We are an aerial filming company that builds and maintains its own field equipment. We need a camera aircraft: a multirotor that carries a full-frame cinema camera on a stabilised three-axis mount. One person flies and a second works the camera. Crews carry it by van, set it down on tracks and rooftops, and film over sets where a single motor failure must not bring it down. The camera must be able to look all round without the landing gear crossing the picture.

The camera with its 14 mm lens weighs 2.1 kg and fills about 160 x 160 x 165 mm. It has a 1/4-20 UNC tripod socket, 78 mm below the lens axis and 49 mm behind the lens flange. Crews change lenses, so they must be able to rebalance the camera in the field. Power comes from our stock of 22.2 V, 10 Ah lithium packs, 56 x 162 x 62 mm and 1.25 kg each; two may be carried. We fly in dry weather only, from 0 to 35 °C.

Our workshop mills, turns, prints, welds and cuts sheet, and has an electronics bench. Outside firms supply castings, mouldings, extrusions, composites, springs, rubber, circuit boards and surface finishes.

| Need | Target or limit |
|---|---|
| Number built | 20 a year |
| Payload | 2.1 kg |
| Mass ready to fly | 16 kg at most |
| Space taken in flight | within a 1,600 mm circle |
| Height on the ground | 650 mm at most |
| Hover, with 20% charge left | 7 minutes or more |
| One motor stopped | holds height and lands |
| Landing | 2 g, also on the ends of the landing gear |
| Landing gear, if it moves | takes 5 s or less; comes down if the radio signal is lost |
| Pan, tilt | endless; straight up to straight down; 120°/s each |
| Roll in flight | 35° each way |
| View, camera level | no part of the aircraft lower than 15° above the horizon, all round |
| Rotor vibration reaching the camera mount in hover | under a quarter |

## Design

### What the numbers ask for

I plan on 14 kg ready to fly, 2 kg under the limit. Hover then takes 14 x 9.81 = 137 N. A 2 g landing puts 275 N on the ground, or 137 N on each of two legs. If a leg lands on the end of its skid, that force also twists the structure fore and aft.

### Eight rotors on four arms

Four rotors are simplest, but the loss of one ends the flight. Eight rotors in a flat ring survive it. Inside 1,600 mm, though, their discs already touch at 443 mm diameter, and they need eight arms and mounts. The flat ring would hover on less power. I give that up for four arms, each with an upper and a lower rotor, and open sides for packs and legs.

The propellers are 457 mm (18 inch) on a 980 mm motor diagonal, so the aircraft turns within 980 + 457 = 1,437 mm. The two of a pair turn opposite ways, 128 mm apart.

The four disc areas total 0.66 m². Ideal hover power is 137 N x 9.2 m/s = 1,260 W. At about half overall efficiency I expect 2,600 W, or nearly 120 A. Two packs in parallel give 16 Ah of usable charge, so 16 / 120 x 60 = 8 minutes.

Each rotor hovers at 17 N on about 325 W. The bought stators are rated at 1,000 W, and thrust grows with power to the two-thirds, so one rotor can reach about 36 N. An arm's share of the weight is 34 N. By this estimate a lone survivor just holds its arm, though above its rated torque, and the other arms can take some load from it.

The motors drive directly. Hover needs about 260 W / 471 rad/s = 0.55 N m against a rated 0.8 N m. The aluminium base holds two 696 bearings, and a steel ring outside the magnets returns their flux.

### Arms and hub

The arms are 25 x 23 mm carbon tube. At full thrust, 72 N acts 358 mm from the hub's outer blocks: 25.8 N m / 435 mm³ = 59 MPa. A 16 x 14 mm tube would survive, but would bend four times as far.

The tubes lie between two 3 mm phenolic laminate plates, 36 mm apart, in milled PA6 blocks. Twenty-four M3 screws close the hub. Dowels through tube and clamp fix the angle at each arm's root and motor mount, where friction alone could let a motor lean.

A single 25 x 22 mm carrier tube crosses the hub and holds both legs. A landing on a skid's end twists it by 137 N x 235 mm = 32 N m, which two dowels pass into each hub socket.

### Legs that swing up but hold a landing

Fixed skids would stand in the shot whenever the camera pans sideways. So each leg swings 70° outward and up.

A servo straight on the hinge would have to hold 137 N x 200 mm = 27.4 N m on a slick floor, against its 2.4 N m stall torque. Instead it turns a 15 mm crank with a link to the leg. With the leg down, the crank rests 3° past dead centre against a dowel. The link carries 27.4 N m / 16.3 mm = 1,700 N, but its line passes only 1.1 mm from the crank's axis. The dowel takes the remaining 1.9 N m, and the gears take none.

The leg's weight asks about 0.6 N m at the hinge when level, under 0.5 N m at the crank, against 0.8 N m rated. A spring helps. The stroke is 122° at 40°/s, or 3 s. The bought driver lowers the legs when its signal fails.

The crank is 7075-T6, its link phosphor bronze and the pins stainless steel. The housing is milled 6061-T6. One housing serves both sides, turned half round.

### A camera mount without a slip ring

Geared servos would put backlash into the picture, so all three axes have direct torque motors of 0.42 N m, 1.2 N m at peak. They only work if the load is balanced. Camera and cage, about 2.65 kg, 1 mm off axis ask 0.026 N m. The camera plate, its saddle, the cage hubs and the boom all slide for trimming.

The pan drive hangs upside down with its shaft fixed to the aircraft. The gimbal's battery, controller and radios turn with it, so no wire crosses the pan axis and pan is endless. The price is a second battery to charge. Roll has 45° each way and tilt 158°, with dowels and rubber buffers as end stops. The camera's gyro and video leads pass through a hollow pivot on the idle side.

Eight silicone mounts hang the gimbal from the hub. Their 16 halves of 8 N/mm under about 4.8 kg give 26 Hz. The rotors turn at about 75 Hz in hover, so about 1 / (2.9² - 1) = 14% passes. Each mount is bolted through, so a torn rubber drops nothing.

### Power and wiring

Each pack feeds a round distribution board through its own 250 A plug. Eight 60 A speed controllers, limited to 53 A, sit on two aluminium heat plates in the open bay. Phase wires run inside the arms, and leg signals inside the carrier tube. The gimbal leads are tied to the yoke and cross the roll axis in slack loops.

There is no main fuse, because one that blows in flight drops the aircraft. Pulling both plugs is the only hard stop. To reach them a hand must pass turning propellers, so a guarded switch on the pilot's transmitter stops all motors.

### Made in twenties

Twenty aircraft a year do not repay moulds or dies. Flat laminate is routed in one set-up, and clamps and gimbal pieces are milled. Round pieces are turned, and heat plates are laser-cut. This asks for flat backs, tool radii in inside corners and holes from few directions. Tubes, propellers, stators, servos, bearings, radios and packs are bought.

### Building and reaching things

The motors are built first, then the arms. Arms and carrier go onto the bottom plate, and the top plate closes the hub with the electronics bay on it. Trays, legs and decks follow, then the gimbal on its eight bolts. The screws that hold the yoke's side tubes in the truss are tightened last, so that the cage lines up both ends of the tilt axis. Packs and propellers go on at the end. Once the decks are off, the heat plates lift out upward with the hub left closed.

### Check against the brief

- **Number built:** met; nothing needs a dedicated mould or die.
- **Payload 2.1 kg:** met in the layout and balance; flight to be tested.
- **Mass:** 14 kg by estimate; to be weighed.
- **Circle:** met, 1,437 mm. The raised skids stay inside it, though they make the aircraft about 1,300 mm wide.
- **Height:** met, 581 mm against 650 mm.
- **Hover:** 8 minutes calculated; to be tested.
- **One motor stopped:** 36 N against 34 N is a thin margin, and holding 34 N takes about 1.1 N m from a motor rated at 0.8 N m; to be tested. So the flight controller is set to idle the opposite arm's rotor that turns the survivor's way, which also balances yaw; the other six then carry 137 / 6 = 22.8 N each, at 0.74 N m. That is still close to the rating, so the motors' heat must be measured.
- **Landing:** to be tested. On its end, the 14 x 11 mm skid sees 137 N x 220 mm / 167 mm³ = 180 MPa. A 12 x 9 mm skid would save 12 g a leg, but see 137 N x 220 mm / 116 mm³ = 260 MPa, close to the yield of 6061-T6. The strut must also resist about 15 N m of twist, more than one M3 pinch screw can be trusted to hold by friction. A 6 mm dowel through its holder takes it: 15 N m / 24 mm / (6 x 1 mm) = 104 MPa on the strut's thin wall, to be proved on a piece of the tube. The carrier's dowel holes see 32 N m / 2 / 23.5 mm / (4 x 1.5 mm) = 113 MPa, to be proved likewise.
- **Landing gear:** 3 s by the drive's set speed; to be tested under load. The driver reacts only to losing its own signal, so the flight controller is set to lower the legs when the radio fails; also to be tested.
- **Pan and tilt:** ranges met, with endless pan and 158° of tilt each way where 90° is asked; 150°/s planned, to be tested.
- **Roll:** met, 45° in flight for the 35° needed. On the ground the cage would touch at about 25°, so the gimbal controller is set to hold it within 20° unless the camera operator switches to the wider range, once the legs are up. He must switch back before landing; if he forgets, the cage can strike the ground. So the narrow range must return by itself when the legs come down, on a radio signal or its loss, as no wire crosses the pan axis. That isn't in the model yet. The lens hood clears the floor by at least 21 mm as it swings down.
- **View:** the 15° is met, with about 20°, set by the lower propeller tips near the sides of the frame: 224 mm above the lens and 620 mm from it. A full-height frame from the 14 mm lens reaches 40° up, so it will show propellers, and to the sides the raised skids at about 29°, unless it is cropped or tilted down. For that frame, a look all round without the landing gear in the picture is missed. Will that do for the buyer, or must the legs fold higher? That takes a new retract housing, as the raised legs already lie just under the crank plates, and the propellers would still show.
- **Vibration:** 14% calculated, for vertical shaking only; to be tested.
- **Lens changes:** the slides let crews rebalance, the camera plate by 60 mm. Whether that is enough must be worked out from the other lenses' masses and lengths, which I need from the buyer.

The bay and bearings have no weather seals, which suits dry weather only. Use from 0 to 35 °C isn't shown: hover time must be measured with packs at 0 °C, and the heat of motors and speed controllers at 35 °C.

### Open points

Still open on the model that follows:

- tests of the strut's and the carrier's dowels, of flight with one motor stopped, of the motor switch and of the lowering of the legs when the radio fails, which hold up its release;
- the automatic return to the narrow roll range, without which I don't release it either;
- any higher fold of the legs, which isn't in the model and waits for the buyer;
- the balance with other lenses, which waits for their masses and lengths.

design.py (build123d, millimetres) builds the pieces and their assembly, and ends with product, the parts list, where each made piece names the folder of its shop programs. Its other words: bodies: what moves as one, the first standing still; joins: how the copies of a body hold; joints: a tree, each at 0 in the pose drawn; stops: copies that meet at the end of a range; loops: pins that close a linkage; springs: their two ends; cables: drawn only; order: each copy with the way it comes from, and how far; show: about six seconds of the product at work; yearly: how many are made in a year; spec: the ratings, loads, sizes and flows of such a product; drives: what moves each axis; tools: tool points with their payload; balances: it walks, flies, swims or balances. Part 1 of 5:

FILE: design.py
"""Coaxial eight-rotor camera aircraft with retracting legs and a three-axis gimbal."""

import math
from contextlib import contextmanager

from build123d import *


# Tubes, clamps and sheet
TUBE_D, TUBE_BORE, CARRIER_BORE = 25, 23, 22
CLAMP_H = 18  # from a tube's axis to the plate
CLAMP_GAP = 0.2  # each half stops short of the axis, so that the screws squeeze the tube
CLAMP_W, CLAMP_T, CLAMP_CORNER = 42, 8, 2
CLAMP_SCREW = 16.5  # from the tube's axis
CROSS_PIN_D, CROSS_PIN_L, SOCKET_PINS = 4, 35, (-9, 9)  # dowels through clamp and tube set its depth and twist; the plates shut them in
PLATE_T, DECK_T = 3, 2
M2_CLOSE, M2_CLEAR, M25_CLEAR, M3_CLEAR, M4_CLEAR = 2.2, 2.4, 2.9, 3.4, 4.5
PRESS_NUT_HOLE, PRESS_NUT_EDGE, COUNTERSINK = 4.2, 5, 6.7  # KF2-M3 broaching nuts, for laminate: the knurl cuts its own grip
BOND = 0.2  # glue gap on a tube's diameter
SLIT = 2.4  # of pinch clamps
LEAD_IN = 0.5  # chamfer at the mouth of a socket
EDGE_BREAK = 0.3  # of pieces too long for the tumbler
BOARD_T = 1.6
# Pressed bearing rings: seats are N7, 0.01 to 0.02 under, and journals k5, 0.004 over the ring's diameter; sliding journals are 0.01 under

# Airframe
ARM_Z = 447
ARM_ANGLES = {"front left": -135, "front right": -45, "rear right": 45, "rear left": 135}
MOTOR_R = 490  # hub centre to rotor axis
PLATE_LOW, PLATE_TOP = ARM_Z - CLAMP_H - PLATE_T, ARM_Z + CLAMP_H + PLATE_T  # outer faces of every pair of plates
HUB_R, HUB_EAR_R, HUB_EAR_W, HUB_EAR_ROOT = 112, 133, 50, 66
HUB_OPENING = 46  # radius, for the motor wires
BLOCK_W, BLOCK_T, BLOCK_CORNER = 47, 34, 3
BLOCK_INNER, BLOCK_OUTER = 78, 115  # radii of the two rings of blocks
TIE_SLOT_R, TIE_SLOT = 92, (14, 6)
ARM_SLOT_R, ARM_SLOT = 110, (16, 6)
ARM_START = BLOCK_INNER - BLOCK_T / 2

# Decks
STANDOFF_R, STANDOFF_D, STANDOFF_L, STANDOFF_TAP = 102, 5.5, 70, 9
RING_Z, RING_R = PLATE_TOP + STANDOFF_L, 110
RING_SLOT, RING_ARC_R, RING_ARC_W, RING_ARC_SPAN = (22, 8), 65, 6, 22
RING_WINDOW = [(15, -3), (42, -10), (42, 10), (15, 3)]
DECK_TIES, DECK_TIE_SPAN = (45, 180, 225), (RING_ARC_R + RING_ARC_W / 2, TIE_SLOT_R - RING_SLOT[1] / 2)  # cable ties from an arc slot to an outer slot
POST_R, POST_L = 53, 30
DISC_Z, DISC_R, DISC_OPENING, DISC_NOTCH = RING_Z + DECK_T + POST_L, 61, 40, (44, 17)
WASHER_H = 3
BLUE_WASHER = [(1.6, 0), (4.75, 0), (4.75, 0.8), (3.25, WASHER_H), (1.6, WASHER_H)]

# Electronics bay
HEAT_T, HEAT_TAB, HEAT_FLAT = 1.9, 68, 66
FIN_SLOTS, FIN_PITCH, FIN_SLOT = 7, 9, (16, 3.5)
HEAT_POST_R, HEAT_SPACER, HEAT_OPENING = 56, 8, 20
HEAT_LOW = PLATE_TOP + HEAT_SPACER
HEAT_HIGH = HEAT_LOW + HEAT_T + POST_L
ESC, ESC_R, ESC_SCREWS = (24, 45, 8), 52, 36
STACK_R = 45 / math.sqrt(2)  # flight boards have a 45 mm square of M3 holes
POWER_R, POWER_T, POWER_OPENING, POWER_SPACER = 47, 2, 6, 10
POWER_Z = HEAT_LOW + HEAT_T + POWER_SPACER
SOFT_STUD, GNSS_POST = 8, 25
FLIGHT_Z = HEAT_HIGH + HEAT_T + POST_L + SOFT_STUD
GNSS_Z = FLIGHT_Z + BOARD_T + GNSS_POST
ARMING_BOARD, ARMING_Y, COMPASS_Y = (13, 32), -90, 56
RECEIVER, RECEIVER_Y = (40, 20, 9), 78
PLUG_AT, PLUG_L, PLUG_POLE, PACK_LEAD = (119, -8, 511), 32, 6.5, 6.5  # 8 mm bullets on 8 AWG leads
BAY_PLUG_AT, BAY_PLUG_ANGLE, BAY_PLUG_L, BAY_PLUG_POLE = (88, -27, 488), -20, 28, 5
XT60, XT60_POLE, XT60_HOLE, XT60_FACE = (15.6, 8.2), 3.6, 2.7, 8  # XT60PW socket: section, half the poles' pitch, their holes, and from them to its shoulder
SOCKET_R, SOCKET_ACROSS, XT60_PLUG_L = 49, 9, 18  # two sockets face each arm, between the two tiers of controllers
TERMINAL_AT, TERMINAL_HOLE, TERMINAL_REACH, TERMINAL_T, TERMINAL_D = (21, 10.5), 6.4, 20.5, 2, 6.8  # bolted M6 ring terminals for 10 mm2
DISC_SPRING_H = 0.8  # keeps a terminal pressed on its pad: free height 1
LEAD_TIE_AT, TIE_W, LEAD_TIE_SLOT = (98, -6), 3.6, (8, 3.6)  # a tie holds each pack's leads down on the top plate
LEG_PADS, LEG_HOLE, LOGIC_SOCKET_Y = [(43.5, 2.6), (43.5, -2.6)], 1.2, 17

# Battery trays
PACK, PACK_X, PAD_T, WRAP_T = (56, 162, 62), 156, 2, 0.6
TRAY_CLAMPS = (193, 208)  # along the arm
TRAY_EDGE = [(128, -68), (135, -82), (123, -95), (118, -119), (123, -129), (116, -155), (138, -173), (160, -151), (167, -137), (176, -130), (181, -105), (177, -97), (180, -81), (184, -72)]
KEEL_EDGE = TRAY_EDGE[:5] + [(117, -151), (136, -167)] + TRAY_EDGE[7:]
TRAY_SLOTS, TRAY_SLOT_W = (((138, 109), 150), ((158, 126), 174)), 5  # arcs: their ends, and x at the middle
TRAY_TIES, TRAY_TIE_W = (((129, 97), (125.5, 114)), ((175, 108), (171.5, 125))), 4  # in an ear on each edge
TRAY_SPACER_AT, TRAY_CLAMP_THREAD = (179, 62), 10
STRAP_Y, STRAP_W, STRAP_T = 25, 20, 1.2

# Motor mounts
MOUNT_CLAMP, MOUNT_BODY_R, MOUNT_NOSE, MOUNT_NOSE_R, MOUNT_TAPER, MOUNT_OPENING = 28.5, 28, 54, 5.5, 25, 14
GROMMET_X, GROMMET_HOLE = 41, 12
ARM_END = MOTOR_R + MOUNT_CLAMP + CLAMP_T / 2

# Rotor motors: z runs from the plate toward the propeller
MOTOR_D, MOTOR_H, MOTOR_SCREW_R = 60, 41, 15  # four M4 on a 30 mm circle
BEARING_696 = (6, 15, 5)
STATOR_D, STATOR_H, STATOR_Z, STATOR_TEETH, MAGNET_POLES = 52, 15, 12, 12, 14
TOWER_H, SHIM_T = 34, 0.5
BASE_RIM, BASE_FLOOR, BASE_VENTS, BELL_VENTS = 9, 6.5, 8, 10
BELL_Z, RING_BOTTOM, RING_TOP = TOWER_H + SHIM_T, 10, 29.5
RING_BORE, MAGNET_GAP, SPIGOT_BORE = 55.8, 3, 53.2  # the ring returns the magnets' flux, and is bonded on the bell's spigot
MOTOR_BASE = [(7.8, 0), (20, 0), (29.5, 6), (29.5, BASE_RIM), (11.5, BASE_RIM), (11.5, STATOR_Z), (10, STATOR_Z), (10, TOWER_H - 0.5), (9.5, TOWER_H),
              (7.8, TOWER_H), (7.495, TOWER_H - 0.3), (7.495, TOWER_H - 5), (6.5, TOWER_H - 5), (6.5, 5), (7.495, 5), (7.495, 0.3)]
MOTOR_BELL = [(3.3, BELL_Z), (13, BELL_Z), (SPIGOT_BORE / 2, 30.5), (SPIGOT_BORE / 2, 27.5), (RING_BORE / 2 - 0.3, 27.5), (RING_BORE / 2 - 0.02, 27.8), (RING_BORE / 2 - 0.02, RING_TOP),
              (MOTOR_D / 2, RING_TOP), (MOTOR_D / 2, 31.5), (29, 32.5), (12.5, 39.5), (12.5, MOTOR_H), (3.75, MOTOR_H), (3.75, 39.5), (3.3, 39.5), (3, 39.2), (3, BELL_Z + 0.3)]
MOTOR_RING = [(RING_BORE / 2, RING_BOTTOM), (MOTOR_D / 2, RING_BOTTOM), (MOTOR_D / 2, RING_TOP), (RING_BORE / 2, RING_TOP)]
RING_GROOVES, RING_GROOVE_W, RING_GROOVE_D = (18, 21, 24), 0.5, 59.6
SPACER_L, SPACER_BORE, SPACER_D, SPACER_COLLAR = TOWER_H - 2 * BEARING_696[2] - 0.1, 6.2, 8.5, (12.6, 2)  # between the inner rings; its collar centres it until the shaft is in
BEARING_SPACER = [(r, end * z) for end in (-1, 1) for r, z in [(SPACER_COLLAR[0] / 2, SPACER_COLLAR[1] / 2), (SPACER_D / 2, SPACER_COLLAR[1] / 2), (SPACER_D / 2, SPACER_L / 2), (SPACER_BORE / 2, SPACER_L / 2)][::end]]
MOTOR_SHAFT = [(0, -2.5), (2.7, -2.5), (2.995, -2.2), (2.995, -0.8), (2.5, -0.8), (2.5, 0), (2.995, 0), (2.995, BELL_Z), (3.015, BELL_Z + 0.5), (3.015, 39.5), (3.7, 39.5), (3.7, 40.4),
               (2.5, 40.4), (1.98, 40.9), (1.98, 44.2), (1.68, 44.5), (0, 44.5)]  # pressed in the bell, a slip fit in both bearings

# Propellers, 18 x 6.1 inch: a 4 mm pilot and two M3 screws 12 mm apart
PROP_PITCH, PROP_HUB_R, PROP_HUB_H, PROP_PILOT, PROP_SCREW = 155, 11.5, 4, 4, 6
BLADE = [(9, 7, -7, 3.4), (22, 10.5, -8.5, 3.7), (34, 11.5, -11, 3.8), (46, 14, -32, 3.8), (62, 15, -40.5, 3.8), (90, 14.5, -30, 3.4), (130, 14, -21.5, 2.8), (175, 13.5, -15.5, 2.2),
         (215, 15, -8, 1.7), (228.6, 9, -7.5, 1.3), (228.6, -4, -7.5, 0.8)]  # control sections: radius, leading edge, trailing edge, thickness
AEROFOIL = [(0, 0), (0, 0.5), (0.35, 0.8), (0.75, 0.3), (1, 0)]  # control points of one skin: parts of the chord and of the thickness
BLADE_ROOT, CAMBER = (22, 50), 0.14  # the twist grows from nothing to the full pitch between these radii
PROP_CAP = [(0, 0), (12.5, 0), (12.5, 2), (11.5, 3), (10, 3), (10, 2), (0, 2)]
CAP_FLOOR = 2
ROTORS = {"front left": ((-42, 1), (-38, -1)), "front right": ((50, -1), (46, 1)), "rear right": ((-41, 1), (-39, -1)), "rear left": ((49, -1), (40, 1))}  # upper, lower: angle, 1 if anticlockwise

# Retracts: one unit serves both sides, turned half round. Side views have x outboard and y up, from the leg's hinge; z runs toward the cheek with the driver
HINGE_X, HINGE_Z, LEG_ANGLE, LEG_SWING = 223, 382, 28, 70
CARRIER_CLAMPS = (207, 274)
CARRIER_END = CARRIER_CLAMPS[1] + CLAMP_T / 2
RETRACT_DECK = [(202, -25), (211, -35), (285, -35), (296, -24), (296, 35), (202, 35)]
RETRACT_WINDOW, RETRACT_WINDOW_X = (44, 32), 247
DECK_SCREWS = [(227, -25), (227, 25), (290, 0), (290, 25)]
CASE_TOP, CASE_W, CHEEK_T, ROOF_T = PLATE_LOW - HINGE_Z, 58, 3, 5  # the width is that between the cheeks
ROOF_Y = CASE_TOP - ROOF_T
ROOF_EDGE, ROOF_WINDOW = [(-20, 21), (-9, 21), (-1, CASE_W / 2), (71, CASE_W / 2)], ((11, 46), (-10, 20))  # in plan
SLOPE_FOOT, SLOPE_ANGLE, SLOPE_L = (38, -8.5), 62.5, 52  # the cheeks' outboard edge
CHEEK_INBOARD = [(7.5, CASE_TOP), (7.5, 32), (3, 12), (12, SLOPE_FOOT[1])]
CHEEK_SCREWS = [(x, CASE_TOP - ROOF_T / 2) for x in (14, 40, 53)]
END_WALL, END_WALL_SLOT, END_WALL_SCREW, REBATE = (50, 4), (41, 32), 36, 1  # length and thickness; the strut rises into its slot
DRIVER, DRIVER_AT, DRIVER_EAR, DRIVER_SOCKETS = (46, 11, 8), (31, 33), (8, 3), (-18, -2, 12)  # sockets for supply, servo and signal
SPRING_POST_AT, LEAD_CLIP_AT, LEAD_CLIP_ANGLE, LEAD_CLIP = (27, 20.7), (43.5, 19.5), 175, (3, 0.8, 6, 6.5)  # bore, band, width, from screw to lead
# A 2 g landing on a slick floor puts 28 N m on each hinge and 1,700 N through link and crank: 175 MPa in the crank pin, 60 MPa in the link's eyes, 30 MPa on the crank's bushes
LUG_R, LUG_GAP, LUG_T, LUG_SEAT, PIN_D, PIN_PLAY = 9, 20, 6, 4.5, 8, 0.03
LUG_BACK = [(-14, ROOF_Y), (-14, 28), (-LUG_R, 12), (-LUG_R, 0)]
HINGE_LUG, LUG_SCREWS = LUG_BACK + [(LUG_R, 0), (LUG_R, 5), (1.5, 21), (1.5, ROOF_Y)], (-10.5, -2)
CRANK_PLATE, CRANK_PLATE_SCREWS = LUG_BACK + [(LUG_R, 0), (LUG_R, 17.6), (46, 22.8), (46, ROOF_Y)], (-10.5, 6, 18)  # carries hinge, crank and servo
CRANK_AT, CRANK_R, CRANK_W, CRANK_T, OVER_CENTRE = (30, 31), 15, 11, 6, 3
CRANK_Z, LINK_Z, LINK_T, LINK_EYES, LINK_WAIST, CRANK_PIN_D, CRANK_PIN_SEAT = 21.8, 17.6, 4, (11, 14), 8, 7, 6
HINGE_BUSH, CHEEK_BUSH, CRANK_BUSH = (PIN_D, 10, 7.5, 15), (6, 8, 4, 12), (10, 12, LUG_T)  # bore, outside, length, flange
STOP_ALONG, STOP_D, STOP_L = 11, 4, 16
STOP_SEAT = STOP_D - 0.02  # reamed under size: nothing but their press fit holds the stop dowels of legs and gimbal
SERVO_CASE, SERVO_MIDDLE, SERVO_PITCH = (35.5, 15, 32.5), -10.25, 43  # a 15 mm mini servo; its middle, from its output
SERVO_EARS = [(SERVO_MIDDLE + side * SERVO_PITCH / 2, 0) for side in (-1, 1)]
SERVO_SPACER, SERVO_EAR_T, SERVO_WASHER, SERVO_TOP, SERVO_BOSS, SERVO_TIP = 10, 2.5, 0.5, 10, 11.6, 15.4  # the last three from the back of its ears
SERVO_Z = LUG_GAP / 2 - SERVO_SPACER - SERVO_EAR_T
SPLINE_D, SPLINE_ROOT, SPLINE_TEETH, SPLINE_PLAY, SPLINE_L = 5.9, 5.3, 25, 0.06, 3.5  # standard servo spline
CHIP_ROOM = 2  # the crank's pilot hole runs on below its broached teeth
HOLDER_W, HOLDER_L, HOLDER_SOCKET, HOLDER_SHOULDER, HOLDER_TAPER = 29, 54, 27, 14, 24
HOLDER_HEAD, HOLDER_EAR = LUG_GAP - 2.4, (19.5, 42)  # between the bushes' flanges; the ear's reach, and where it begins
HOLDER_PIN, HOLDER_PINCH, LEG_PIN_SEAT = (1, -21), (-15.7, -49), 16
HOLDER_GAP = (3.4, 2)  # the cut that frees the ear's band: its width, and its end from the strut's axis
STRUT_PIN_D, STRUT_PIN_L, STRUT_PIN_AT, STRUT_PIN_SEAT = 6, 30, (0, -33), 5.98  # takes the strut's twist, 15 N m when a skid lands on its end; reamed under size, as only the press fit holds it
SKID_D, SKID_WALL, SKID_L = 14, 1.5, 470
SKID_END = [(SKID_D / 2, EDGE_BREAK), (SKID_D / 2 - EDGE_BREAK, 0), (SKID_D / 2 - SKID_WALL + EDGE_BREAK, 0), (SKID_D / 2 - SKID_WALL, EDGE_BREAK)]
SKID = [(r, end * (SKID_L / 2 - z)) for end in (-1, 1) for r, z in SKID_END[::end]]
LEG_L = (HINGE_Z - SKID_D / 2) / math.cos(math.radians(LEG_ANGLE))
TEE_D, TEE_SOCKET, TEE_H, TEE_FOOT = 30, 14, 40, 5.5
COLLAR_AT, COLLAR_T, COLLAR_WALL, COLLAR_SCREW, COLLAR_EAR = 178, 8, 2, 18, 3
HINGE_SPAN, HINGE_THREAD = LUG_GAP + 2 * LUG_SEAT, 7.5
PIN_R, PRESSED, CLIP_GROOVE = (PIN_D - PIN_PLAY) / 2, 0.015, (6, 0.8)  # a pressed end's oversize a side; groove for a DIN 6799 clip
LINK_SEAT, CLIP_SEAT = LINK_Z - 0.2 - HOLDER_W / 2, LINK_Z + LINK_T + 0.3 - HOLDER_W / 2  # from the holder's side
HINGE_PIN = [(0, 0), (PIN_R - 0.5, 0), (PIN_R, 0.5), (PIN_R, HINGE_SPAN - 0.5), (PIN_R - 0.5, HINGE_SPAN), (0, HINGE_SPAN)]
LEG_PIN = [(0, 1 - LEG_PIN_SEAT), (PIN_R - 0.3, 1 - LEG_PIN_SEAT), (PIN_D / 2 + PRESSED, 2 - LEG_PIN_SEAT), (PIN_D / 2 + PRESSED, 0), (5.5, 0), (5.5, LINK_SEAT), (PIN_R, LINK_SEAT), (PIN_R, CLIP_SEAT),
           (CLIP_GROOVE[0] / 2, CLIP_SEAT), (CLIP_GROOVE[0] / 2, CLIP_SEAT + CLIP_GROOVE[1]), (PIN_R, CLIP_SEAT + CLIP_GROOVE[1]), (PIN_R, CLIP_SEAT + 2.3), (PIN_R - 0.5, CLIP_SEAT + 2.8), (0, CLIP_SEAT + 2.8)]
CRANK_PIN = [(0, -5.4), (4.5, -5.4), (4.5, -4.4), ((CRANK_PIN_D - PIN_PLAY) / 2, -4.4), ((CRANK_PIN_D - PIN_PLAY) / 2, 0), (CRANK_PIN_SEAT / 2 + PRESSED, 0), (CRANK_PIN_SEAT / 2 + PRESSED, 5.5),
             (2.7, 5.8), (0, 5.8)]
EYE_GROOVE, POST_THREAD = (2, 1.1), 6
SPRING_POST = [(0, -CASE_W / 2), (2.5, -CASE_W / 2), (2.5, -17), (1.6, -16), (1.6, -EYE_GROOVE[1] / 2), (EYE_GROOVE[0] / 2, -EYE_GROOVE[1] / 2), (EYE_GROOVE[0] / 2, EYE_GROOVE[1] / 2),
               (1.6, EYE_GROOVE[1] / 2), (1.6, 2), (0, 2)]


def turn(point, angle):
    c, s = math.cos(math.radians(angle)), math.sin(math.radians(angle))
    return (point[0] * c - point[1] * s, point[0] * s + point[1] * c)


def bearing_to(a, b):
    return math.degrees(math.atan2(b[1] - a[1], b[0] - a[0]))


def along(start, angle, x, y=0):
    step = turn((x, y), angle)
    return (start[0] + step[0], start[1] + step[1])


LEG_PIN_AT, LEG_PIN_UP = turn(HOLDER_PIN, LEG_ANGLE), turn(HOLDER_PIN, LEG_ANGLE + LEG_SWING)
CRANK_ANGLE = bearing_to(CRANK_AT, LEG_PIN_AT) - OVER_CENTRE
CRANK_PIN_AT = along(CRANK_AT, CRANK_ANGLE, CRANK_R)
STOP_AT = along(CRANK_AT, CRANK_ANGLE, STOP_ALONG, -(CRANK_W + STOP_D) / 2)
LINK_L, REACH_UP = math.dist(CRANK_PIN_AT, LEG_PIN_AT), math.dist(CRANK_AT, LEG_PIN_UP)
CRANK_SWING = bearing_to(CRANK_AT, LEG_PIN_UP) + math.degrees(math.acos((CRANK_R**2 + REACH_UP**2 - LINK_L**2) / (2 * CRANK_R * REACH_UP))) - CRANK_ANGLE
SPRING_EYE_AT = turn((COLLAR_SCREW, -COLLAR_AT), LEG_ANGLE)
SPRING_L = math.dist(SPRING_POST_AT, SPRING_EYE_AT)
CHEEK = CHEEK_INBOARD + [SLOPE_FOOT, along(SLOPE_FOOT, SLOPE_ANGLE, SLOPE_L), (along(SLOPE_FOOT, SLOPE_ANGLE, SLOPE_L)[0], CASE_TOP)]
SLOPE = Pos(*SLOPE_FOOT) * Rot(0, 0, SLOPE_ANGLE)
WALL_SCREW_AT = along(SLOPE_FOOT, SLOPE_ANGLE, END_WALL_SCREW, END_WALL[1] / 2)
DRIVER_SCREWS = [SPRING_POST_AT, LEAD_CLIP_AT]  # both cheeks have the same two holes

# Gimbal drive: z runs from the face of the driven piece into the housing
BEARING_6804, BEARING_6900, BEARING_6800 = (20, 32, 7), (10, 22, 6), (10, 19, 5)
PILOT_SEAT, PILOT_H, OUTPUT_SCREW_R, OUTPUT_GRIP = 20.04, 1.5, 7, 4.5  # the seat takes the end of a 20 mm bearing journal
DRIVE_FRONT, DRIVE_REAR, CAP_FACE, CAP_END, COVER_H = 10.5, 38.5, 41, 47, 6.4
DRIVE_R, BOSS_R, COVER_R, DRIVE_SCREW_R, COVER_SCREW_R = 30, 19, 16, 27.5, 13.5
FIN_R, FIN_Z, FINS, FIN_T, FIN_GAP = 32, 16, 7, 1.1, 1.6
FRONT_BEARING_Z, REAR_BEARING_Z, TORQUER_Z, LEAD_R, LEAD_D = 6, 37, 18, 21, 5
SHAFT_END, ENCODER_MAGNET_H = 43.7, 2.5  # the magnet lies flush, and stays clear of its chip when a push flattens the wave washer
ENCODER_MAGNET_Z = SHAFT_END - ENCODER_MAGNET_H
# End stops: a dowel in the driven piece meets a rubber buffer on the housing, 6 degrees beyond each end of roll and tilt
BUFFER_D, BUFFER_H, TILT_BUFFER_H, END_PIN_R, END_PIN_DEPTH = 12, 7, 11, 24, 7
BUFFER_WELL, BUFFER_THREAD = 4.5, 5.5  # the screw's head lies in a well in the buffer's top, level with the dowel, which so can't push past
ROLL_BUFFERS, ROLL_PIN, TILT_BUFFERS, TILT_PIN = (45, -90), -22.5, (0,), 180  # angles on the drive
ROLL_RANGE, TILT_RANGE = 45, 158  # each way; the cage clears the yoke all round, and its stop only keeps the leads from winding up
FLANGE_T, LOBES, LOBE_AT, LOBE_R, SCALLOPS = 4, 6, 35, 4.5, (31, 26.5, 31)  # the pan drive's end flanges; radii at the roots of half their scallops
DRIVE_HOUSING = [(14, 5), (BOSS_R, 5), (BOSS_R, DRIVE_FRONT), (DRIVE_R, DRIVE_FRONT), (DRIVE_R, FIN_Z), (FIN_R, FIN_Z), (FIN_R, FIN_Z + FINS * FIN_T + (FINS - 1) * FIN_GAP),
                 (DRIVE_R, FIN_Z + FINS * FIN_T + (FINS - 1) * FIN_GAP), (DRIVE_R, DRIVE_REAR), (25.33, DRIVE_REAR), (25.03, DRIVE_REAR - 0.3), (25.03, TORQUER_Z), (23.6, TORQUER_Z),
                 (23.6, 13), (16.3, 13), (15.99, 12.7), (15.99, FRONT_BEARING_Z), (14, FRONT_BEARING_Z)]
DRIVE_CAP = [(11.3, REAR_BEARING_Z), (24.7, REAR_BEARING_Z), (25, REAR_BEARING_Z + 0.3), (25, DRIVE_REAR), (DRIVE_R, DRIVE_REAR), (DRIVE_R, CAP_FACE), (COVER_R, CAP_FACE), (COVER_R, CAP_END),
             (8.5, CAP_END), (8.5, 44.2), (11, 44.2), (11, REAR_BEARING_Z + 0.3)]
DRIVE_SHAFT = [(4, -PILOT_H), (9.5, -PILOT_H), (10, -1), (10, 13), (11.8, 13), (11.8, 14), (14.5, 14), (14.5, 16), (12.98, 16), (12.98, 33.5), (12.5, 34), (6.8, 34), (6.8, REAR_BEARING_Z),
               (5.002, REAR_BEARING_Z), (5.002, SHAFT_END - 0.3), (4.7, SHAFT_END), (3.05, SHAFT_END), (3.05, ENCODER_MAGNET_Z), (0, ENCODER_MAGNET_Z), (0, 30), (4, 30)]
ENCODER_COVER = [(5, COVER_H - 1.4), (11, COVER_H - 1.4), (11, 0), (COVER_R, 0), (COVER_R, COVER_H - 0.6), (COVER_R - 0.6, COVER_H), (5, COVER_H)]

# Gimbal frame
# With the camera on, the mass that each drive turns has its centre on that drive's axis. Other lenses are trimmed at the camera plate, its saddle, the cage hubs and the boom
PAN_Z, AXIS_Z, ROLL_Y, TILT_Y = 370, 141, 106, -54  # pan face; height of roll and tilt; roll face; tilt axis
# Eight through-bolted mounts: the isolator plate lies on their lower halves and the upper ones take the rebound, so all rubber is in compression.
# The gimbal bounces on them at 26 Hz, against the rotors' 75 Hz in hover
MOUNT_D, MOUNT_H, MOUNT_SPIGOT, MOUNT_SLEEVE, MOUNT_WASHER = 12, 10, 9, (6, 4.2), (12, 4.3, 1)
MOUNTS = [turn((STANDOFF_R, 0), 22.5 + 45 * k) for k in range(8)]  # one under each red standoff
ISOLATOR_T, ISOLATOR_EAR = 4, 9
ISOLATOR_Z = PLATE_LOW - MOUNT_H - ISOLATOR_T
SPOOL_H, SPOOL_SCREW_R = ISOLATOR_Z - PAN_Z, 17.5
PAN_SPOOL = [(PILOT_SEAT / 2 + 0.3, 0), (14, 0), (14, SPOOL_H - 6), (22, SPOOL_H - 6), (22, SPOOL_H), (11.5, SPOOL_H), (11.5, PILOT_H + OUTPUT_GRIP), (4, PILOT_H + OUTPUT_GRIP), (4, PILOT_H),
             (PILOT_SEAT / 2, PILOT_H), (PILOT_SEAT / 2, 0.3)]
BRACKET_T, PAN_TONGUE, PAN_CLAMPS, ROLL_CLAMP, BOOM_TRIM = 5, 46, (38, 64), 108, 14  # clamps from the drive's axis
BOOM_Z, BOOM_START = PAN_Z - CAP_FACE - BRACKET_T - CLAMP_H, 24
TRAY_Y = ROLL_Y + CAP_FACE - DECK_T
SLEEVE_FOOT, SLEEVE_L, SLEEVE_R, SLEEVE_RIB, SLEEVE_PINCH = 38, 48, 15.5, 19.5, 15.7  # the column's clamp; its foot, over the roll axis
SLEEVE_WINDOWS, SLEEVE_WINDOW_L, SLEEVE_WINDOW_Y, SLEEVE_NECK = (13, 35), 13, -3, 11.5  # the neck is the rib's width between two windows
SLEEVE_SCREWS = [(x, SLEEVE_FOOT + z) for x in (-11.5, 11.5) for z in (6, SLEEVE_L - 6)]  # from behind
COLUMN_Y, COLUMN_FOOT = TRAY_Y - CLAMP_H, AXIS_Z + SLEEVE_FOOT
ELBOW_W, ELBOW_L, ELBOW_SOCKET, ELBOW_RIB, ELBOW_PINCH, ELBOW_SCREWS = 30, 38, 24, (20, 20), 16, (25, 33)  # the rib's height and length
ELBOW_SLIT = 14  # deep, from the ribs
GIMBAL_TRAY = [(-21, SLEEVE_FOOT), (-21, 48), (-49, 48), (-54, 60), (-61, 60), (-61, 130), (-21, 130), (-21, 118), (21, 118), (21, 124), (71, 124), (71, 62), (56, 48), (21, 48), (21, SLEEVE_FOOT)]
BOXES = {"controller": ((10, 80, 32), -56, 95), "video": ((10, 58, 32), -30, 58), "filter": ((14, 20, 24), -43, 62), "radio": ((11, 15, 14), -40.5, 43.5),
         "battery": ((28, 78, 32), 47, 86), "receiver": ((7, 68, 32), 64.5, 90)}  # size, x, height over the roll axis
BOX_SCREWS = {"controller": [(0, -16), (0, 16)], "video": [(0, -3), (0, 23)]}
LID_T, CONTROLLER_LID, RECEIVER_LID, SEAM, RADIO_Z = 3, 50, 58, 0.6, 18
LEAD_PLUG, LEAD_PLUG_SEAT, LEAD_PLUGS, LEAD_PLUG_Z = (6.5, 4.2, 6), 3, (-7, 1, 9, 17), 28  # four-way 1.25 mm plugs, along the controller from its middle
BOX_STRAP, BOX_STRAP_W = 90, 10
STRAPPED = (BOXES["battery"][1] - BOXES["battery"][0][0] / 2, BOXES["receiver"][1] + BOXES["receiver"][0][0] / 2 + LID_T)  # x of the bundle's two sides
SIDE_TUBES = (-150, 126)  # x of the left and the right tube
TRUSS_T, TRUSS_WEB, TRUSS_MID, TRUSS_END, TRUSS_CHORD, TRUSS_HUB, EYE_R, EYE_EAR = 23, 13, 25, 12.5, 4, (-27, 22), 16, (12, 23)
EYE_SCREW, EYE_SHOULDER = 19.3, 1.5  # the driven tube stops on a shoulder; the idle tube finds its place from the cage
TILT_X = SIDE_TUBES[1] - 27.5  # face of the tilt drive
FORK_BRIDGE, FORK_END, FORK_PINCHES, FORK_WINDOWS = (34, 39), 87, (56, 82), ((45, 8), (69, 12))  # from the tilt axis rearward; windows with their lengths
FORK_CHEEK, FORK_H, FORK_SLEEVE_R, FORK_EAR_L, FORK_WINDOW_Z, FORK_PLAY = 4, 16, 15, 10, 3, 0.1
PIVOT_LUG, PIVOT_NECK, PIVOT_TUBE, PIVOT_PLUG, PIVOT_SEAT = 10, 15, 20, 45, 18.99
PIVOT_BORE, PIVOT_BUSH = 8, (7, 38, 12.5)  # the cable bush in it: bore, length, flange. It passes a four-way 1 mm plug, 5.7 across its corners, beside the other lead
IDLE_TIE_Y, IDLE_LEADS = 78, 2.1  # from the tilt axis rearward; radius of the two leads' bundle
DRIVEN_TIE_Y, DRIVEN_LEADS = 112, 2.8  # the same for the tilt drive's two leads
TRUSS_TIES, TRUSS_LEADS = (-100, 80), 4  # x of the ties that hold each side's leads under the lower chord, where their roll loops begin; depth of the leads
CAGE_HUB_T, CAGE_HUB_H, CAGE_HUB_FACE, CAGE_WALL = 15, 36, 24, 2
CAGE_X, CAGE_TUBE, CAGE_BORE, CAGE_Y = (-116, TILT_X - CAGE_HUB_T), 15, 13, 15
CAGE_TOP, CAGE_FLOOR = 86, -85  # from the tilt axis
CAGE_REACH = CAGE_TUBE / 2 + CAGE_WALL
CAGE_EAR, CAGE_PINCH, CAGE_GAP = (10, 14.5), 11.5, (3.4, 2)  # each clamp's ear: width and reach; its M2.5 screw; the cut that frees a band: width and end. All from the tube's axis
HUB_BAND, HUB_PINCHES, HUB_WINDOW, HUB_WINDOW_AT = 2, (6, 14), (6, 4.5), (-10, 4.75)  # the clamping band begins over the tilt axis
HUB_TAB_W, HUB_TAB_Z, HUB_PIN_L = 8, (-0.5, 8), 20  # carries the tilt stop's dowel
CORNER_H, CORNER_BLOCK, CORNER_SLEEVE, CORNER_SLEEVE_D, CORNER_SOCKET, CORNER_EAR_L, CORNER_PINCHES = 20, 2, 30, 18, 9, 12, (-6, 6)
HUB_SEAT = CAGE_HUB_T - PILOT_H - 5.5  # under the heads of the screws that hold a cage hub
PIVOT_FACE = CAGE_X[0] - CAGE_HUB_T
PIVOT_STEM = PIVOT_FACE - SIDE_TUBES[0] - PIVOT_LUG / 2
PIVOT_RELIEF, PIVOT_PLAY = (10.6, 3, 6), 0.2  # where the taps run out: diameter, from, to; play on each side of the inner ring
PIVOT_TIP = PIVOT_STEM + BEARING_6800[2] + PIVOT_PLAY
PIVOT_PIN = [(PIVOT_BORE / 2, -PILOT_H), (9.7, -PILOT_H), (10, -1.2), (10, PIVOT_RELIEF[1]), (PIVOT_RELIEF[0] / 2, PIVOT_RELIEF[1]), (PIVOT_RELIEF[0] / 2, PIVOT_RELIEF[2]), (6.25, PIVOT_RELIEF[2]),
             (6.25, PIVOT_STEM - PIVOT_PLAY), (4.995, PIVOT_STEM - PIVOT_PLAY), (4.995, PIVOT_TIP - 0.3), (4.7, PIVOT_TIP), (PIVOT_BORE / 2, PIVOT_TIP)]
CAMERA_BASE, TRIPOD_Y, LENS_MOUNT = -78, 33, 16  # from the lens axis and the tilt axis
CAMERA_X, CAMERA_RISE = -4.5, 16  # the lens lies left of the roll axis, against the tilt drive's weight, and over the tilt axis, against the cage's floor
# The camera plate has the 38 mm, 45 degree Arca-Swiss dovetail. It slides 60 mm in the saddle, and the tripod screw 70 mm in the plate
SLED_W, SLED_T, SLED_Y, SLED_LIP, SLED_SLOT, DOVETAIL = 38, 10, (-30, 60), 5, 70, (1.5, 2.5)  # the dovetail's land and bevel
SADDLE_X, SADDLE_WALL, SLED_CAP_W, SLED_SCREW = (-25, 30), 3, 24, 6
JAW_L, JAW_H, JAW_BACK, JAW_HEEL, JAW_GAP, JAW_SCREWS = 24, 7, 27, 1.5, 0.4, [(23, -4), (23, 4)]  # it rocks on its heel
GYRO, GYRO_AT = (20, 11, 6), (-15, 6)  # on the saddle's rear face


def section(profile):
    """Half section of a turned piece, from (radius, z) points."""
    with BuildSketch(Plane.XZ) as half:
        Polygon(*profile, align=None)
    return half.sketch


def turned(profile):
    with BuildPart() as piece:
        revolve(section(profile), Axis.Z)
    return piece.part


def corners(sketch, inside):
    """The sharp inside or outside corners of a sketch that is being built."""
    found = []
    for face in sketch.sketch_local.faces():
        for vertex in face.vertices():
            point = Vector(vertex)
            ways = [edge.tangent_at(0) if (edge @ 0 - point).length < 1e-4 else -edge.tangent_at(1) for edge in face.edges()
                    if not edge.is_closed and min((edge @ 0 - point).length, (edge @ 1 - point).length) < 1e-4]
            if len(ways) == 2 and ways[0].dot(ways[1]) > -0.995 and face.is_inside(point + (ways[0] + ways[1]).normalized() * 0.1) != inside:
                found.append(vertex)
    return found


def rounded(points, radius):
    with BuildSketch() as shape:
        Polygon(*points, align=None)
        fillet(shape.vertices(), radius)
    return shape.sketch if shape.sketch.face().normal_at().Z > 0 else rounded(points[::-1], radius)


def ring_of(radius, count, start=0):
    return [turn((radius, 0), start + 360 * k / count) for k in range(count)]


def clamp_screws(radius, angle=0):
    """The two screws of a clamp at this distance along a tube."""
    return [turn((radius, side * CLAMP_SCREW), angle) for side in (-1, 1)]


def tapped(size, depth):
    """A blind tapped hole with its pilot drilled deeper, from z = 0 downward."""
    core = {2: 1.6, 2.5: 2.05, 3: 2.5, 4: 3.3}[size] / 2
    return turned([(0, 0), (0, -depth - 0.5 * size - 0.6 * core), (core, -depth - 0.5 * size), (core, -depth), (size / 2, -depth), (size / 2, 0)])


def reamed(d, depth):
    """A blind reamed hole with its pilot drilled deeper, from z = 0 downward."""
    core = d / 2 - 0.1
    return turned([(0, 0), (0, -depth - 1 - 0.364 * core), (core, -depth - 1), (core, -depth), (d / 2, -depth), (d / 2, 0)])


def socket(d, depth, lead=LEAD_IN):
    """A flat-bottomed bore with a lead-in, from z = 0 downward."""
    return turned([(0, 0), (0, -depth), (d / 2, -depth), (d / 2, -lead), (d / 2 + lead, 0)])


LOW = (Align.CENTER, Align.CENTER, Align.MIN)
HIGH = (Align.CENTER, Align.CENTER, Align.MAX)
BLOCKS = [(BLOCK_INNER, 45 * k) for k in range(8)] + [(BLOCK_OUTER, a) for a in ARM_ANGLES.values()]
HUB_SCREWS = [p for radius, angle in BLOCKS for p in clamp_screws(radius, angle)]
STANDOFFS, POSTS = ring_of(STANDOFF_R, 8, 22.5), ring_of(POST_R, 4, 67.5)
HEAT_POSTS, STACK_POSTS = ring_of(HEAT_POST_R, 4), ring_of(STACK_R, 4)
ESC_HOLES = [turn((ESC_R, side * ESC_SCREWS / 2), a) for a in ARM_ANGLES.values() for side in (-1, 1)]
TRAY_UNDER_SCREWS = [turn((TRAY_CLAMPS[0], -side * CLAMP_SCREW), side * 45) for side in (-1, 1)]  # these come from below and end in their clamp
TRAY_SCREWS = [p for radius in TRAY_CLAMPS for a in (-45, 45) for p in clamp_screws(radius, a) if p not in TRAY_UNDER_SCREWS]
TRAY_SPACERS = [(TRAY_SPACER_AT[0], side * TRAY_SPACER_AT[1]) for side in (-1, 1)]
MOUNT_SCREWS, MOTOR_SCREWS = clamp_screws(-MOUNT_CLAMP) + clamp_screws(MOUNT_CLAMP), ring_of(MOTOR_SCREW_R, 4, 45)
PROP_SCREWS = ring_of(PROP_SCREW, 2)
CARRIER_SCREWS = [p for x in CARRIER_CLAMPS for p in clamp_screws(x)]
SERVO_SCREWS = [(CRANK_AT[0] + x, CRANK_AT[1] + y) for x, y in SERVO_EARS]
DRIVE_SCREWS, OUTPUT_SCREWS, COVER_SCREWS = ring_of(DRIVE_SCREW_R, 4, 45), ring_of(OUTPUT_SCREW_R, 4), ring_of(COVER_SCREW_R, 2, 90)
SPOOL_SCREWS = ring_of(SPOOL_SCREW_R, 4, 45)
PAN_SCREWS = [p for y in PAN_CLAMPS for p in clamp_screws(y, 90)] + [(0, PAN_CLAMPS[1])]  # the middle ones pass through the tube
ROLL_SCREWS = clamp_screws(ROLL_CLAMP, 90) + [(0, ROLL_CLAMP)]
SOCKETS = [Rot(0, 0, a) * Pos(SOCKET_R, side * SOCKET_ACROSS) for a in ARM_ANGLES.values() for side in (-1, 1)]
TERMINALS = [(s * TERMINAL_AT[0], pole * TERMINAL_AT[1]) for s in (-1, 1) for pole in (1, -1)]  # left plus, left minus, right plus, right minus
ARM_PINS = (BLOCK_INNER + SOCKET_PINS[0], MOTOR_R - MOUNT_CLAMP)
CARRIER_PINS = [BLOCK_INNER + x for x in SOCKET_PINS]  # a 2 g landing on a skid's tip twists the carrier by 32 N m: 110 MPa in its holes, 27 MPa in the nylon
BOX_HOLES = [(BOXES[box][1] + x, BOXES[box][2] + y) for box, screws in BOX_SCREWS.items() for x, y in screws]


# Airframe


def clamp_half(width, thickness, corner, screws=clamp_screws(0)):
    """Half of a tube clamp; the tube runs along x."""
    with BuildPart() as half:
        with BuildSketch(Plane.XY.offset(CLAMP_GAP)):
            RectangleRounded(thickness, width, corner)
            with Locations(*screws):
                Circle(M3_CLEAR / 2, mode=Mode.SUBTRACT)
        extrude(amount=CLAMP_H - CLAMP_GAP)
        Cylinder(TUBE_D / 2, thickness, rotation=(0, 90, 0), mode=Mode.SUBTRACT)
    return half.part


def make_hub_block():
    return clamp_half(BLOCK_W, BLOCK_T, BLOCK_CORNER)


def make_tube_clamp():
    with BuildPart() as half:
        add(clamp_half(CLAMP_W, CLAMP_T, CLAMP_CORNER))
        Hole(CROSS_PIN_D / 2)
    return half.part


def slit_block(width, thickness, corner, slit=SLIT):
    """A clamp in one piece, slit on one side; the tube runs along x."""
    with BuildPart() as block:
        with BuildSketch():
            RectangleRounded(thickness, width, corner)
            with Locations(*clamp_screws(0)):
                Circle(M3_CLEAR / 2, mode=Mode.SUBTRACT)
        extrude(amount=CLAMP_H, both=True)
        with Locations(Plane.YZ.offset(thickness / 2)):
            add(socket(TUBE_D, thickness), mode=Mode.SUBTRACT)
        if slit:
            Box(thickness, width, slit, align=(Align.CENTER, Align.MIN, Align.CENTER), mode=Mode.SUBTRACT)
    return block.part


def make_hub_socket():
    with BuildPart() as block:  # takes an arm's inner end or the carrier tube
        add(slit_block(BLOCK_W, BLOCK_T, BLOCK_CORNER))
        with Locations(*[(x, 0) for x in SOCKET_PINS]):
            Hole(CROSS_PIN_D / 2)
    return block.part


def make_hub_spacer():
    return slit_block(BLOCK_W, BLOCK_T, BLOCK_CORNER, slit=0)  # front and rear, where no tube is clamped


def make_pinch_clamp():
    with BuildPart() as clamp:
        add(slit_block(CLAMP_W, CLAMP_T, CLAMP_CORNER))
        Hole(M3_CLEAR / 2)  # for a screw through the tube
    return clamp.part


def hub_outline():
    with BuildSketch() as outline:
        Circle(HUB_R)
        with PolarLocations(0, 4, 45):
            Polygon((104, -HUB_EAR_ROOT / 2), (HUB_EAR_R, -HUB_EAR_W / 2), (HUB_EAR_R, HUB_EAR_W / 2), (104, HUB_EAR_ROOT / 2), align=None)
        fillet(corners(outline, True), 6)
        fillet(corners(outline, False), 4)
        with PolarLocations(TIE_SLOT_R, 8, 22.5):
            RectangleRounded(TIE_SLOT[1], TIE_SLOT[0], 2, mode=Mode.SUBTRACT)
        with PolarLocations(ARM_SLOT_R, 4, 45):
            RectangleRounded(ARM_SLOT[1], ARM_SLOT[0], 2, mode=Mode.SUBTRACT)
    return outline.sketch


def make_top_plate():
    with BuildPart() as plate:
        with BuildSketch():
            add(hub_outline())
            Circle(HUB_OPENING, mode=Mode.SUBTRACT)
            with Locations(*[(s * LEAD_TIE_AT[0], LEAD_TIE_AT[1]) for s in (-1, 1)]):
                with GridLocations(0, 2 * PACK_LEAD + LEAD_TIE_SLOT[1], 1, 2):
                    SlotOverall(*LEAD_TIE_SLOT, mode=Mode.SUBTRACT)
        extrude(amount=PLATE_T)
        with Locations(*HUB_SCREWS):
            Hole(PRESS_NUT_HOLE / 2)
        with Locations(*STANDOFFS, *HEAT_POSTS):
            Hole(M3_CLEAR / 2)
    return plate.part


def make_bottom_plate():
    with BuildPart() as plate:
        with BuildSketch():
            add(hub_outline())
            with PolarLocations(0, 8):
                add(rounded([(22, -5), (54, -17), (54, 17), (22, 5)], 3), mode=Mode.SUBTRACT)  # air windows
            with PolarLocations(BLOCK_INNER + BLOCK_T / 2, 2, 90):
                RectangleRounded(8, TUBE_D, 2, mode=Mode.SUBTRACT)
        extrude(amount=PLATE_T)
        with Locations(*HUB_SCREWS):
            Hole(M3_CLEAR / 2)
        with Locations(*MOUNTS):
            Hole(M4_CLEAR / 2)
    return plate.part


def make_ring_deck():
    with BuildPart() as deck:
        with BuildSketch():
            Circle(RING_R)
            with PolarLocations(TIE_SLOT_R, 8):
                RectangleRounded(RING_SLOT[1], RING_SLOT[0], 2, mode=Mode.SUBTRACT)
            with PolarLocations(TIE_SLOT_R - 2, 8, 22.5):
                RectangleRounded(RING_SLOT[1], TIE_SLOT[0], 2, mode=Mode.SUBTRACT)
            with PolarLocations(0, 8):
                SlotArc(Edge.make_circle(RING_ARC_R, start_angle=-RING_ARC_SPAN / 2, end_angle=RING_ARC_SPAN / 2), RING_ARC_W, mode=Mode.SUBTRACT)
                add(rounded(RING_WINDOW, 2), mode=Mode.SUBTRACT)
        extrude(amount=DECK_T)
        with Locations(*STANDOFFS, *ring_of(POST_R, 8, 22.5)):
            Hole(M3_CLEAR / 2)
    return deck.part


def make_top_disc():
    with BuildPart() as disc:
        with BuildSketch() as ring:
            Circle(DISC_R)
            Circle(DISC_OPENING, mode=Mode.SUBTRACT)
            with PolarLocations(DISC_NOTCH[0] - 6, 8):
                RectangleRounded(12, DISC_NOTCH[1], 2, mode=Mode.SUBTRACT)
        extrude(amount=DECK_T)
        with Locations(*ring_of(POST_R, 8, 22.5)):
            Hole(M3_CLEAR / 2)
    return disc.part


def standoff(diameter, length):
    with BuildPart() as post:
        Cylinder(diameter / 2, length, align=LOW)
        with Locations(Pos(0, 0, length), Rot(180, 0, 0)):
            add(tapped(3, STANDOFF_TAP), mode=Mode.SUBTRACT)
    return post.part


def make_red_standoff():
    return standoff(STANDOFF_D, STANDOFF_L)


def make_tray_spacer():
    return standoff(STANDOFF_D, 2 * CLAMP_H)


def make_blue_washer():
    return turned(BLUE_WASHER)


def make_heat_plate():
    with BuildPart() as plate:
        with BuildSketch():
            Rectangle(2 * HEAT_FLAT, 2 * HEAT_FLAT, rotation=45)
            Rectangle(2 * HEAT_TAB, 2 * HEAT_TAB, mode=Mode.INTERSECT)
            with PolarLocations(HEAT_FLAT, 4, 45):
                with GridLocations(0, FIN_PITCH, 1, FIN_SLOTS):
                    SlotOverall(*FIN_SLOT, mode=Mode.SUBTRACT)
            Circle(HEAT_OPENING, mode=Mode.SUBTRACT)
        extrude(amount=HEAT_T)
        with Locations(*HEAT_POSTS, *STACK_POSTS):
            Hole(M3_CLEAR / 2)
        with Locations(*ESC_HOLES):
            Hole(M25_CLEAR / 2)
    return plate.part


def tray(edge, screw_hole):
    with BuildPart() as plate:
        with BuildSketch():
            add(rounded(edge + [(x, -y) for x, y in edge[::-1]], 6))
            for (x, y), middle in TRAY_SLOTS:
                SlotArc(Edge.make_three_point_arc((x, -y), (middle, 0), (x, y)), TRAY_SLOT_W, mode=Mode.SUBTRACT)
            for (x0, y0), (x1, y1) in TRAY_TIES:
                for side in (-1, 1):
                    SlotCenterPoint(((x0 + x1) / 2, side * (y0 + y1) / 2), (x1, side * y1), TRAY_TIE_W, mode=Mode.SUBTRACT)
        extrude(amount=PLATE_T)
        with Locations(*TRAY_SCREWS):
            Hole(screw_hole / 2)
        with Locations(*TRAY_SPACERS):
            Hole(M3_CLEAR / 2)
    return plate.part

def make_battery_tray():
    with BuildPart() as plate:
        add(tray(TRAY_EDGE, M3_CLEAR))
        with Locations(*[(x, y, PLATE_T) for x, y in TRAY_SPACERS]):
            CounterSinkHole(M3_CLEAR / 2, COUNTERSINK / 2, counter_sink_angle=90)  # these heads lie under the pack
    return plate.part


def make_tray_keel():
    with BuildPart() as plate:
        add(tray(KEEL_EDGE, PRESS_NUT_HOLE))
        with Locations(*TRAY_UNDER_SCREWS):
            Hole(M3_CLEAR / 2)
    return plate.part


def make_tray_clamp():
    """The upper half of a tray's inner clamp, tapped on its +y side."""
    plain, threaded = clamp_screws(0)
    with BuildPart() as half:
        add(clamp_half(CLAMP_W, CLAMP_T, CLAMP_CORNER, [plain]))
        with Locations(Pos(*threaded, CLAMP_GAP) * Rot(180, 0, 0)):
            add(tapped(3, TRAY_CLAMP_THREAD), mode=Mode.SUBTRACT)
    return half.part


def make_battery_pad():
    with BuildPart() as pad:
        with BuildSketch():
            RectangleRounded(PACK[0] - 1, PACK[1] - 22, 4)
        extrude(amount=PAD_T)
    return pad.part


def motor_plate(screw_hole):
    with BuildPart() as plate:
        with BuildSketch() as outline:
            Circle(MOUNT_BODY_R)
            Rectangle(2 * (MOUNT_CLAMP + PRESS_NUT_EDGE), 2 * (CLAMP_SCREW + PRESS_NUT_EDGE))
            with Locations((MOUNT_NOSE, 0)):
                Circle(MOUNT_NOSE_R)
            flank = along((MOUNT_NOSE, 0), 90 - MOUNT_TAPER, MOUNT_NOSE_R)
            root = along(flank, 180 - MOUNT_TAPER, 30)
            Polygon(root, (root[0], -root[1]), (flank[0], -flank[1]), flank, align=None)
            fillet(corners(outline, True), 2)
            fillet(corners(outline, False), 2.5)
            Circle(MOUNT_OPENING / 2, mode=Mode.SUBTRACT)
            with Locations((GROMMET_X, 0)):
                Circle(GROMMET_HOLE / 2, mode=Mode.SUBTRACT)
        extrude(amount=PLATE_T)
        with Locations(*MOUNT_SCREWS):
            Hole(screw_hole / 2)
        with Locations(*MOTOR_SCREWS):
            Hole(M4_CLEAR / 2)
        with Locations((MOUNT_NOSE, 0)):
            Hole(M3_CLEAR / 2)
    return plate.part


def make_upper_motor_plate():
    return motor_plate(PRESS_NUT_HOLE)


def make_lower_motor_plate():
    return motor_plate(M3_CLEAR)


# Rotor motors


def base_vents():
    """Seven windows, and a notch through the rim for the leads."""
    with BuildSketch() as vents:
        with PolarLocations(0, BASE_VENTS):
            add(rounded([(19.5, -4.5), (26.5, -7.5), (26.5, 7.5), (19.5, 4.5)], 2))
        with Locations((29, 0)):
            Rectangle(10, 11)
    return vents.sketch


def base_dish():
    with BuildSketch() as dish:
        Circle(27.8)
        Circle(12, mode=Mode.SUBTRACT)
    return dish.sketch


def make_motor_base():
    with BuildPart() as base:
        revolve(section(MOTOR_BASE), Axis.Z)
        extrude(Pos(0, 0, BASE_FLOOR) * base_dish(), BASE_RIM - BASE_FLOOR, mode=Mode.SUBTRACT)
        extrude(base_vents(), BASE_RIM, mode=Mode.SUBTRACT)
        with Locations(*MOTOR_SCREWS):
            Hole(2)  # M4
    return base.part


def bell_vents():
    with BuildSketch() as vents:
        with PolarLocations(0, BELL_VENTS, 180 / BELL_VENTS):
            add(rounded([(14.5, -2.3), (26.2, -6.1), (26.2, 6.1), (14.5, 2.3)], 1.8))
    return vents.sketch


def make_motor_bell():
    with BuildPart() as bell:
        revolve(section(MOTOR_BELL), Axis.Z)
        extrude(bell_vents(), MOTOR_H, mode=Mode.SUBTRACT)
        with Locations(*PROP_SCREWS):
            Hole(1.5)  # M3
    return bell.part


def make_motor_ring():
    with BuildPart() as ring:
        revolve(section(MOTOR_RING), Axis.Z)
        for z in RING_GROOVES:
            revolve(section([(RING_GROOVE_D / 2, z), (MOTOR_D / 2, z), (MOTOR_D / 2, z + RING_GROOVE_W), (RING_GROOVE_D / 2, z + RING_GROOVE_W)]), Axis.Z, mode=Mode.SUBTRACT)
    return ring.part


def make_motor_shaft():
    return turned(MOTOR_SHAFT)


def make_bearing_spacer():
    return turned(BEARING_SPACER)


def make_propeller_cap():
    with BuildPart() as cap:
        revolve(section(PROP_CAP), Axis.Z)
        with Locations(*PROP_SCREWS):
            Hole(M3_CLEAR / 2)
    return cap.part


# Retracts


def make_retract_deck():
    with BuildPart() as deck:
        with BuildSketch():
            add(rounded(RETRACT_DECK, 3))
            with Locations((RETRACT_WINDOW_X, 0)):
                RectangleRounded(*RETRACT_WINDOW, 2, mode=Mode.SUBTRACT)
        extrude(amount=PLATE_T / 2, both=True)
        with Locations(*CARRIER_SCREWS, *DECK_SCREWS):
            Hole(M3_CLEAR / 2)
    return deck.part


def make_clamp_strip():
    with BuildPart() as strip:
        with BuildSketch():
            RectangleRounded(CLAMP_T + 1, CLAMP_W + 1, CLAMP_CORNER)
        extrude(amount=PLATE_T)
        with Locations(*clamp_screws(0)):
            Hole(M3_CLEAR / 2)
    return strip.part


ROOF_TAPS = sorted({(x - HINGE_X, side * y) for x, y in CARRIER_SCREWS + DECK_SCREWS for side in (-1, 1)})
ROOF_SCREWS = [(x, side * (LUG_GAP + LUG_T) / 2) for side, row in ((-1, CRANK_PLATE_SCREWS), (1, LUG_SCREWS)) for x in row]
EDGE_THREAD = 6


def make_retract_roof():
    """In plan, from the hinge; the crank plate hangs on its -y side."""
    (x0, x1), (y0, y1) = ROOF_WINDOW
    with BuildPart() as roof:
        with BuildSketch():
            add(rounded(ROOF_EDGE + [(x, -y) for x, y in ROOF_EDGE[::-1]], 3.5))
            add(rounded([(x0, y0), (x1, y0), (x1, y1), (x0, y1)], 3.5), mode=Mode.SUBTRACT)
        extrude(amount=ROOF_T)
        with Locations(*ROOF_TAPS):
            Hole(1.5)  # M3
        with Locations(*[(x, y, ROOF_T) for x, y in ROOF_SCREWS]):
            CounterSinkHole(M3_CLEAR / 2, COUNTERSINK / 2, counter_sink_angle=90)
        with Locations(*[Plane((x, side * CASE_W / 2, ROOF_T / 2), z_dir=(0, side, 0)) for x, y in CHEEK_SCREWS for side in (-1, 1)]):
            add(tapped(2.5, EDGE_THREAD), mode=Mode.SUBTRACT)
    return roof.part


def hinge_plate(edge, screws, seat):
    """Hangs from the roof by its upper edge; the hinge pin ends in a seat on its inner face."""
    with BuildPart() as plate:
        with BuildSketch() as side:
            Circle(LUG_R)
            Polygon(*edge, align=None)
            fillet(corners(side, True), 3.5)
        extrude(amount=LUG_T)
        with Locations(seat):
            add(socket(PIN_D, LUG_SEAT, 0.3), mode=Mode.SUBTRACT)
        Hole(M3_CLEAR / 2)
        with Locations(*[Plane((x, ROOF_Y, LUG_T / 2), z_dir=(0, 1, 0)) for x in screws]):
            add(tapped(3, EDGE_THREAD), mode=Mode.SUBTRACT)
    return plate.part


def make_hinge_lug():
    return hinge_plate(HINGE_LUG, LUG_SCREWS, Pos(0, 0, LUG_T))


def make_crank_plate():
    with BuildPart() as plate:
        add(hinge_plate(CRANK_PLATE, CRANK_PLATE_SCREWS, Rot(180, 0, 0)))
        with Locations((*CRANK_AT, LUG_T)):
            add(socket(CRANK_BUSH[1], LUG_T, 0.3), mode=Mode.SUBTRACT)
        with Locations(STOP_AT):
            Hole(STOP_SEAT / 2)
        with Locations(*SERVO_SCREWS):
            Hole(1.5)  # M3
    return plate.part


def cheek(rebate_z):
    """A side of the housing, with the end wall's rebate along its slope."""
    with BuildPart() as plate:
        extrude(rounded(CHEEK, 2), CHEEK_T)
        with Locations(SLOPE * Pos(SLOPE_L / 2, 0, rebate_z)):
            Box(2 * SLOPE_L, 2 * END_WALL[1], REBATE, align=LOW, mode=Mode.SUBTRACT)
        with Locations(*CHEEK_SCREWS):
            Hole(M25_CLEAR / 2)
        with Locations(WALL_SCREW_AT):
            Hole(M2_CLOSE / 2)
    return plate.part


def make_plain_cheek():
    with BuildPart() as plate:
        add(cheek(CHEEK_T - REBATE))
        with Locations(SPRING_POST_AT):
            Hole(M25_CLEAR / 2)
        with Locations(LEAD_CLIP_AT):
            Hole(M3_CLEAR / 2)
    return plate.part


def make_crank_cheek():
    with BuildPart() as plate:
        add(cheek(0))
        with Locations(Pos(*CRANK_AT) * Rot(180, 0, 0)):
            add(socket(CHEEK_BUSH[1], CHEEK_T, 0.3), mode=Mode.SUBTRACT)
        with Locations(*DRIVER_SCREWS):
            Hole(1.5)  # M3
    return plate.part


def make_end_wall():
    """Closes the housing's slope, which runs up along x."""
    (length, thickness), width = END_WALL, CASE_W + 2 * REBATE
    with BuildPart() as wall:
        with BuildSketch():
            Rectangle(length, width, align=(Align.MIN, Align.CENTER))
            RectangleRounded(2 * END_WALL_SLOT[0], END_WALL_SLOT[1], 3.5, mode=Mode.SUBTRACT)
        extrude(amount=thickness)
        with Locations(*[Plane((END_WALL_SCREW, side * width / 2, thickness / 2), z_dir=(0, side, 0)) for side in (-1, 1)]):
            add(tapped(2, 5), mode=Mode.SUBTRACT)
    return wall.part


CRANK_JOURNAL, CRANK_STUB = CRANK_Z - (SERVO_Z + SERVO_TIP - SPLINE_L), CASE_W / 2 + CHEEK_T - 0.3 - CRANK_Z  # both from the arm's inner face


def spline_outline(play=0.0):
    return [turn((((SPLINE_ROOT if k % 2 else SPLINE_D) + play) / 2, 0), 180 * k / SPLINE_TEETH) for k in range(2 * SPLINE_TEETH)]
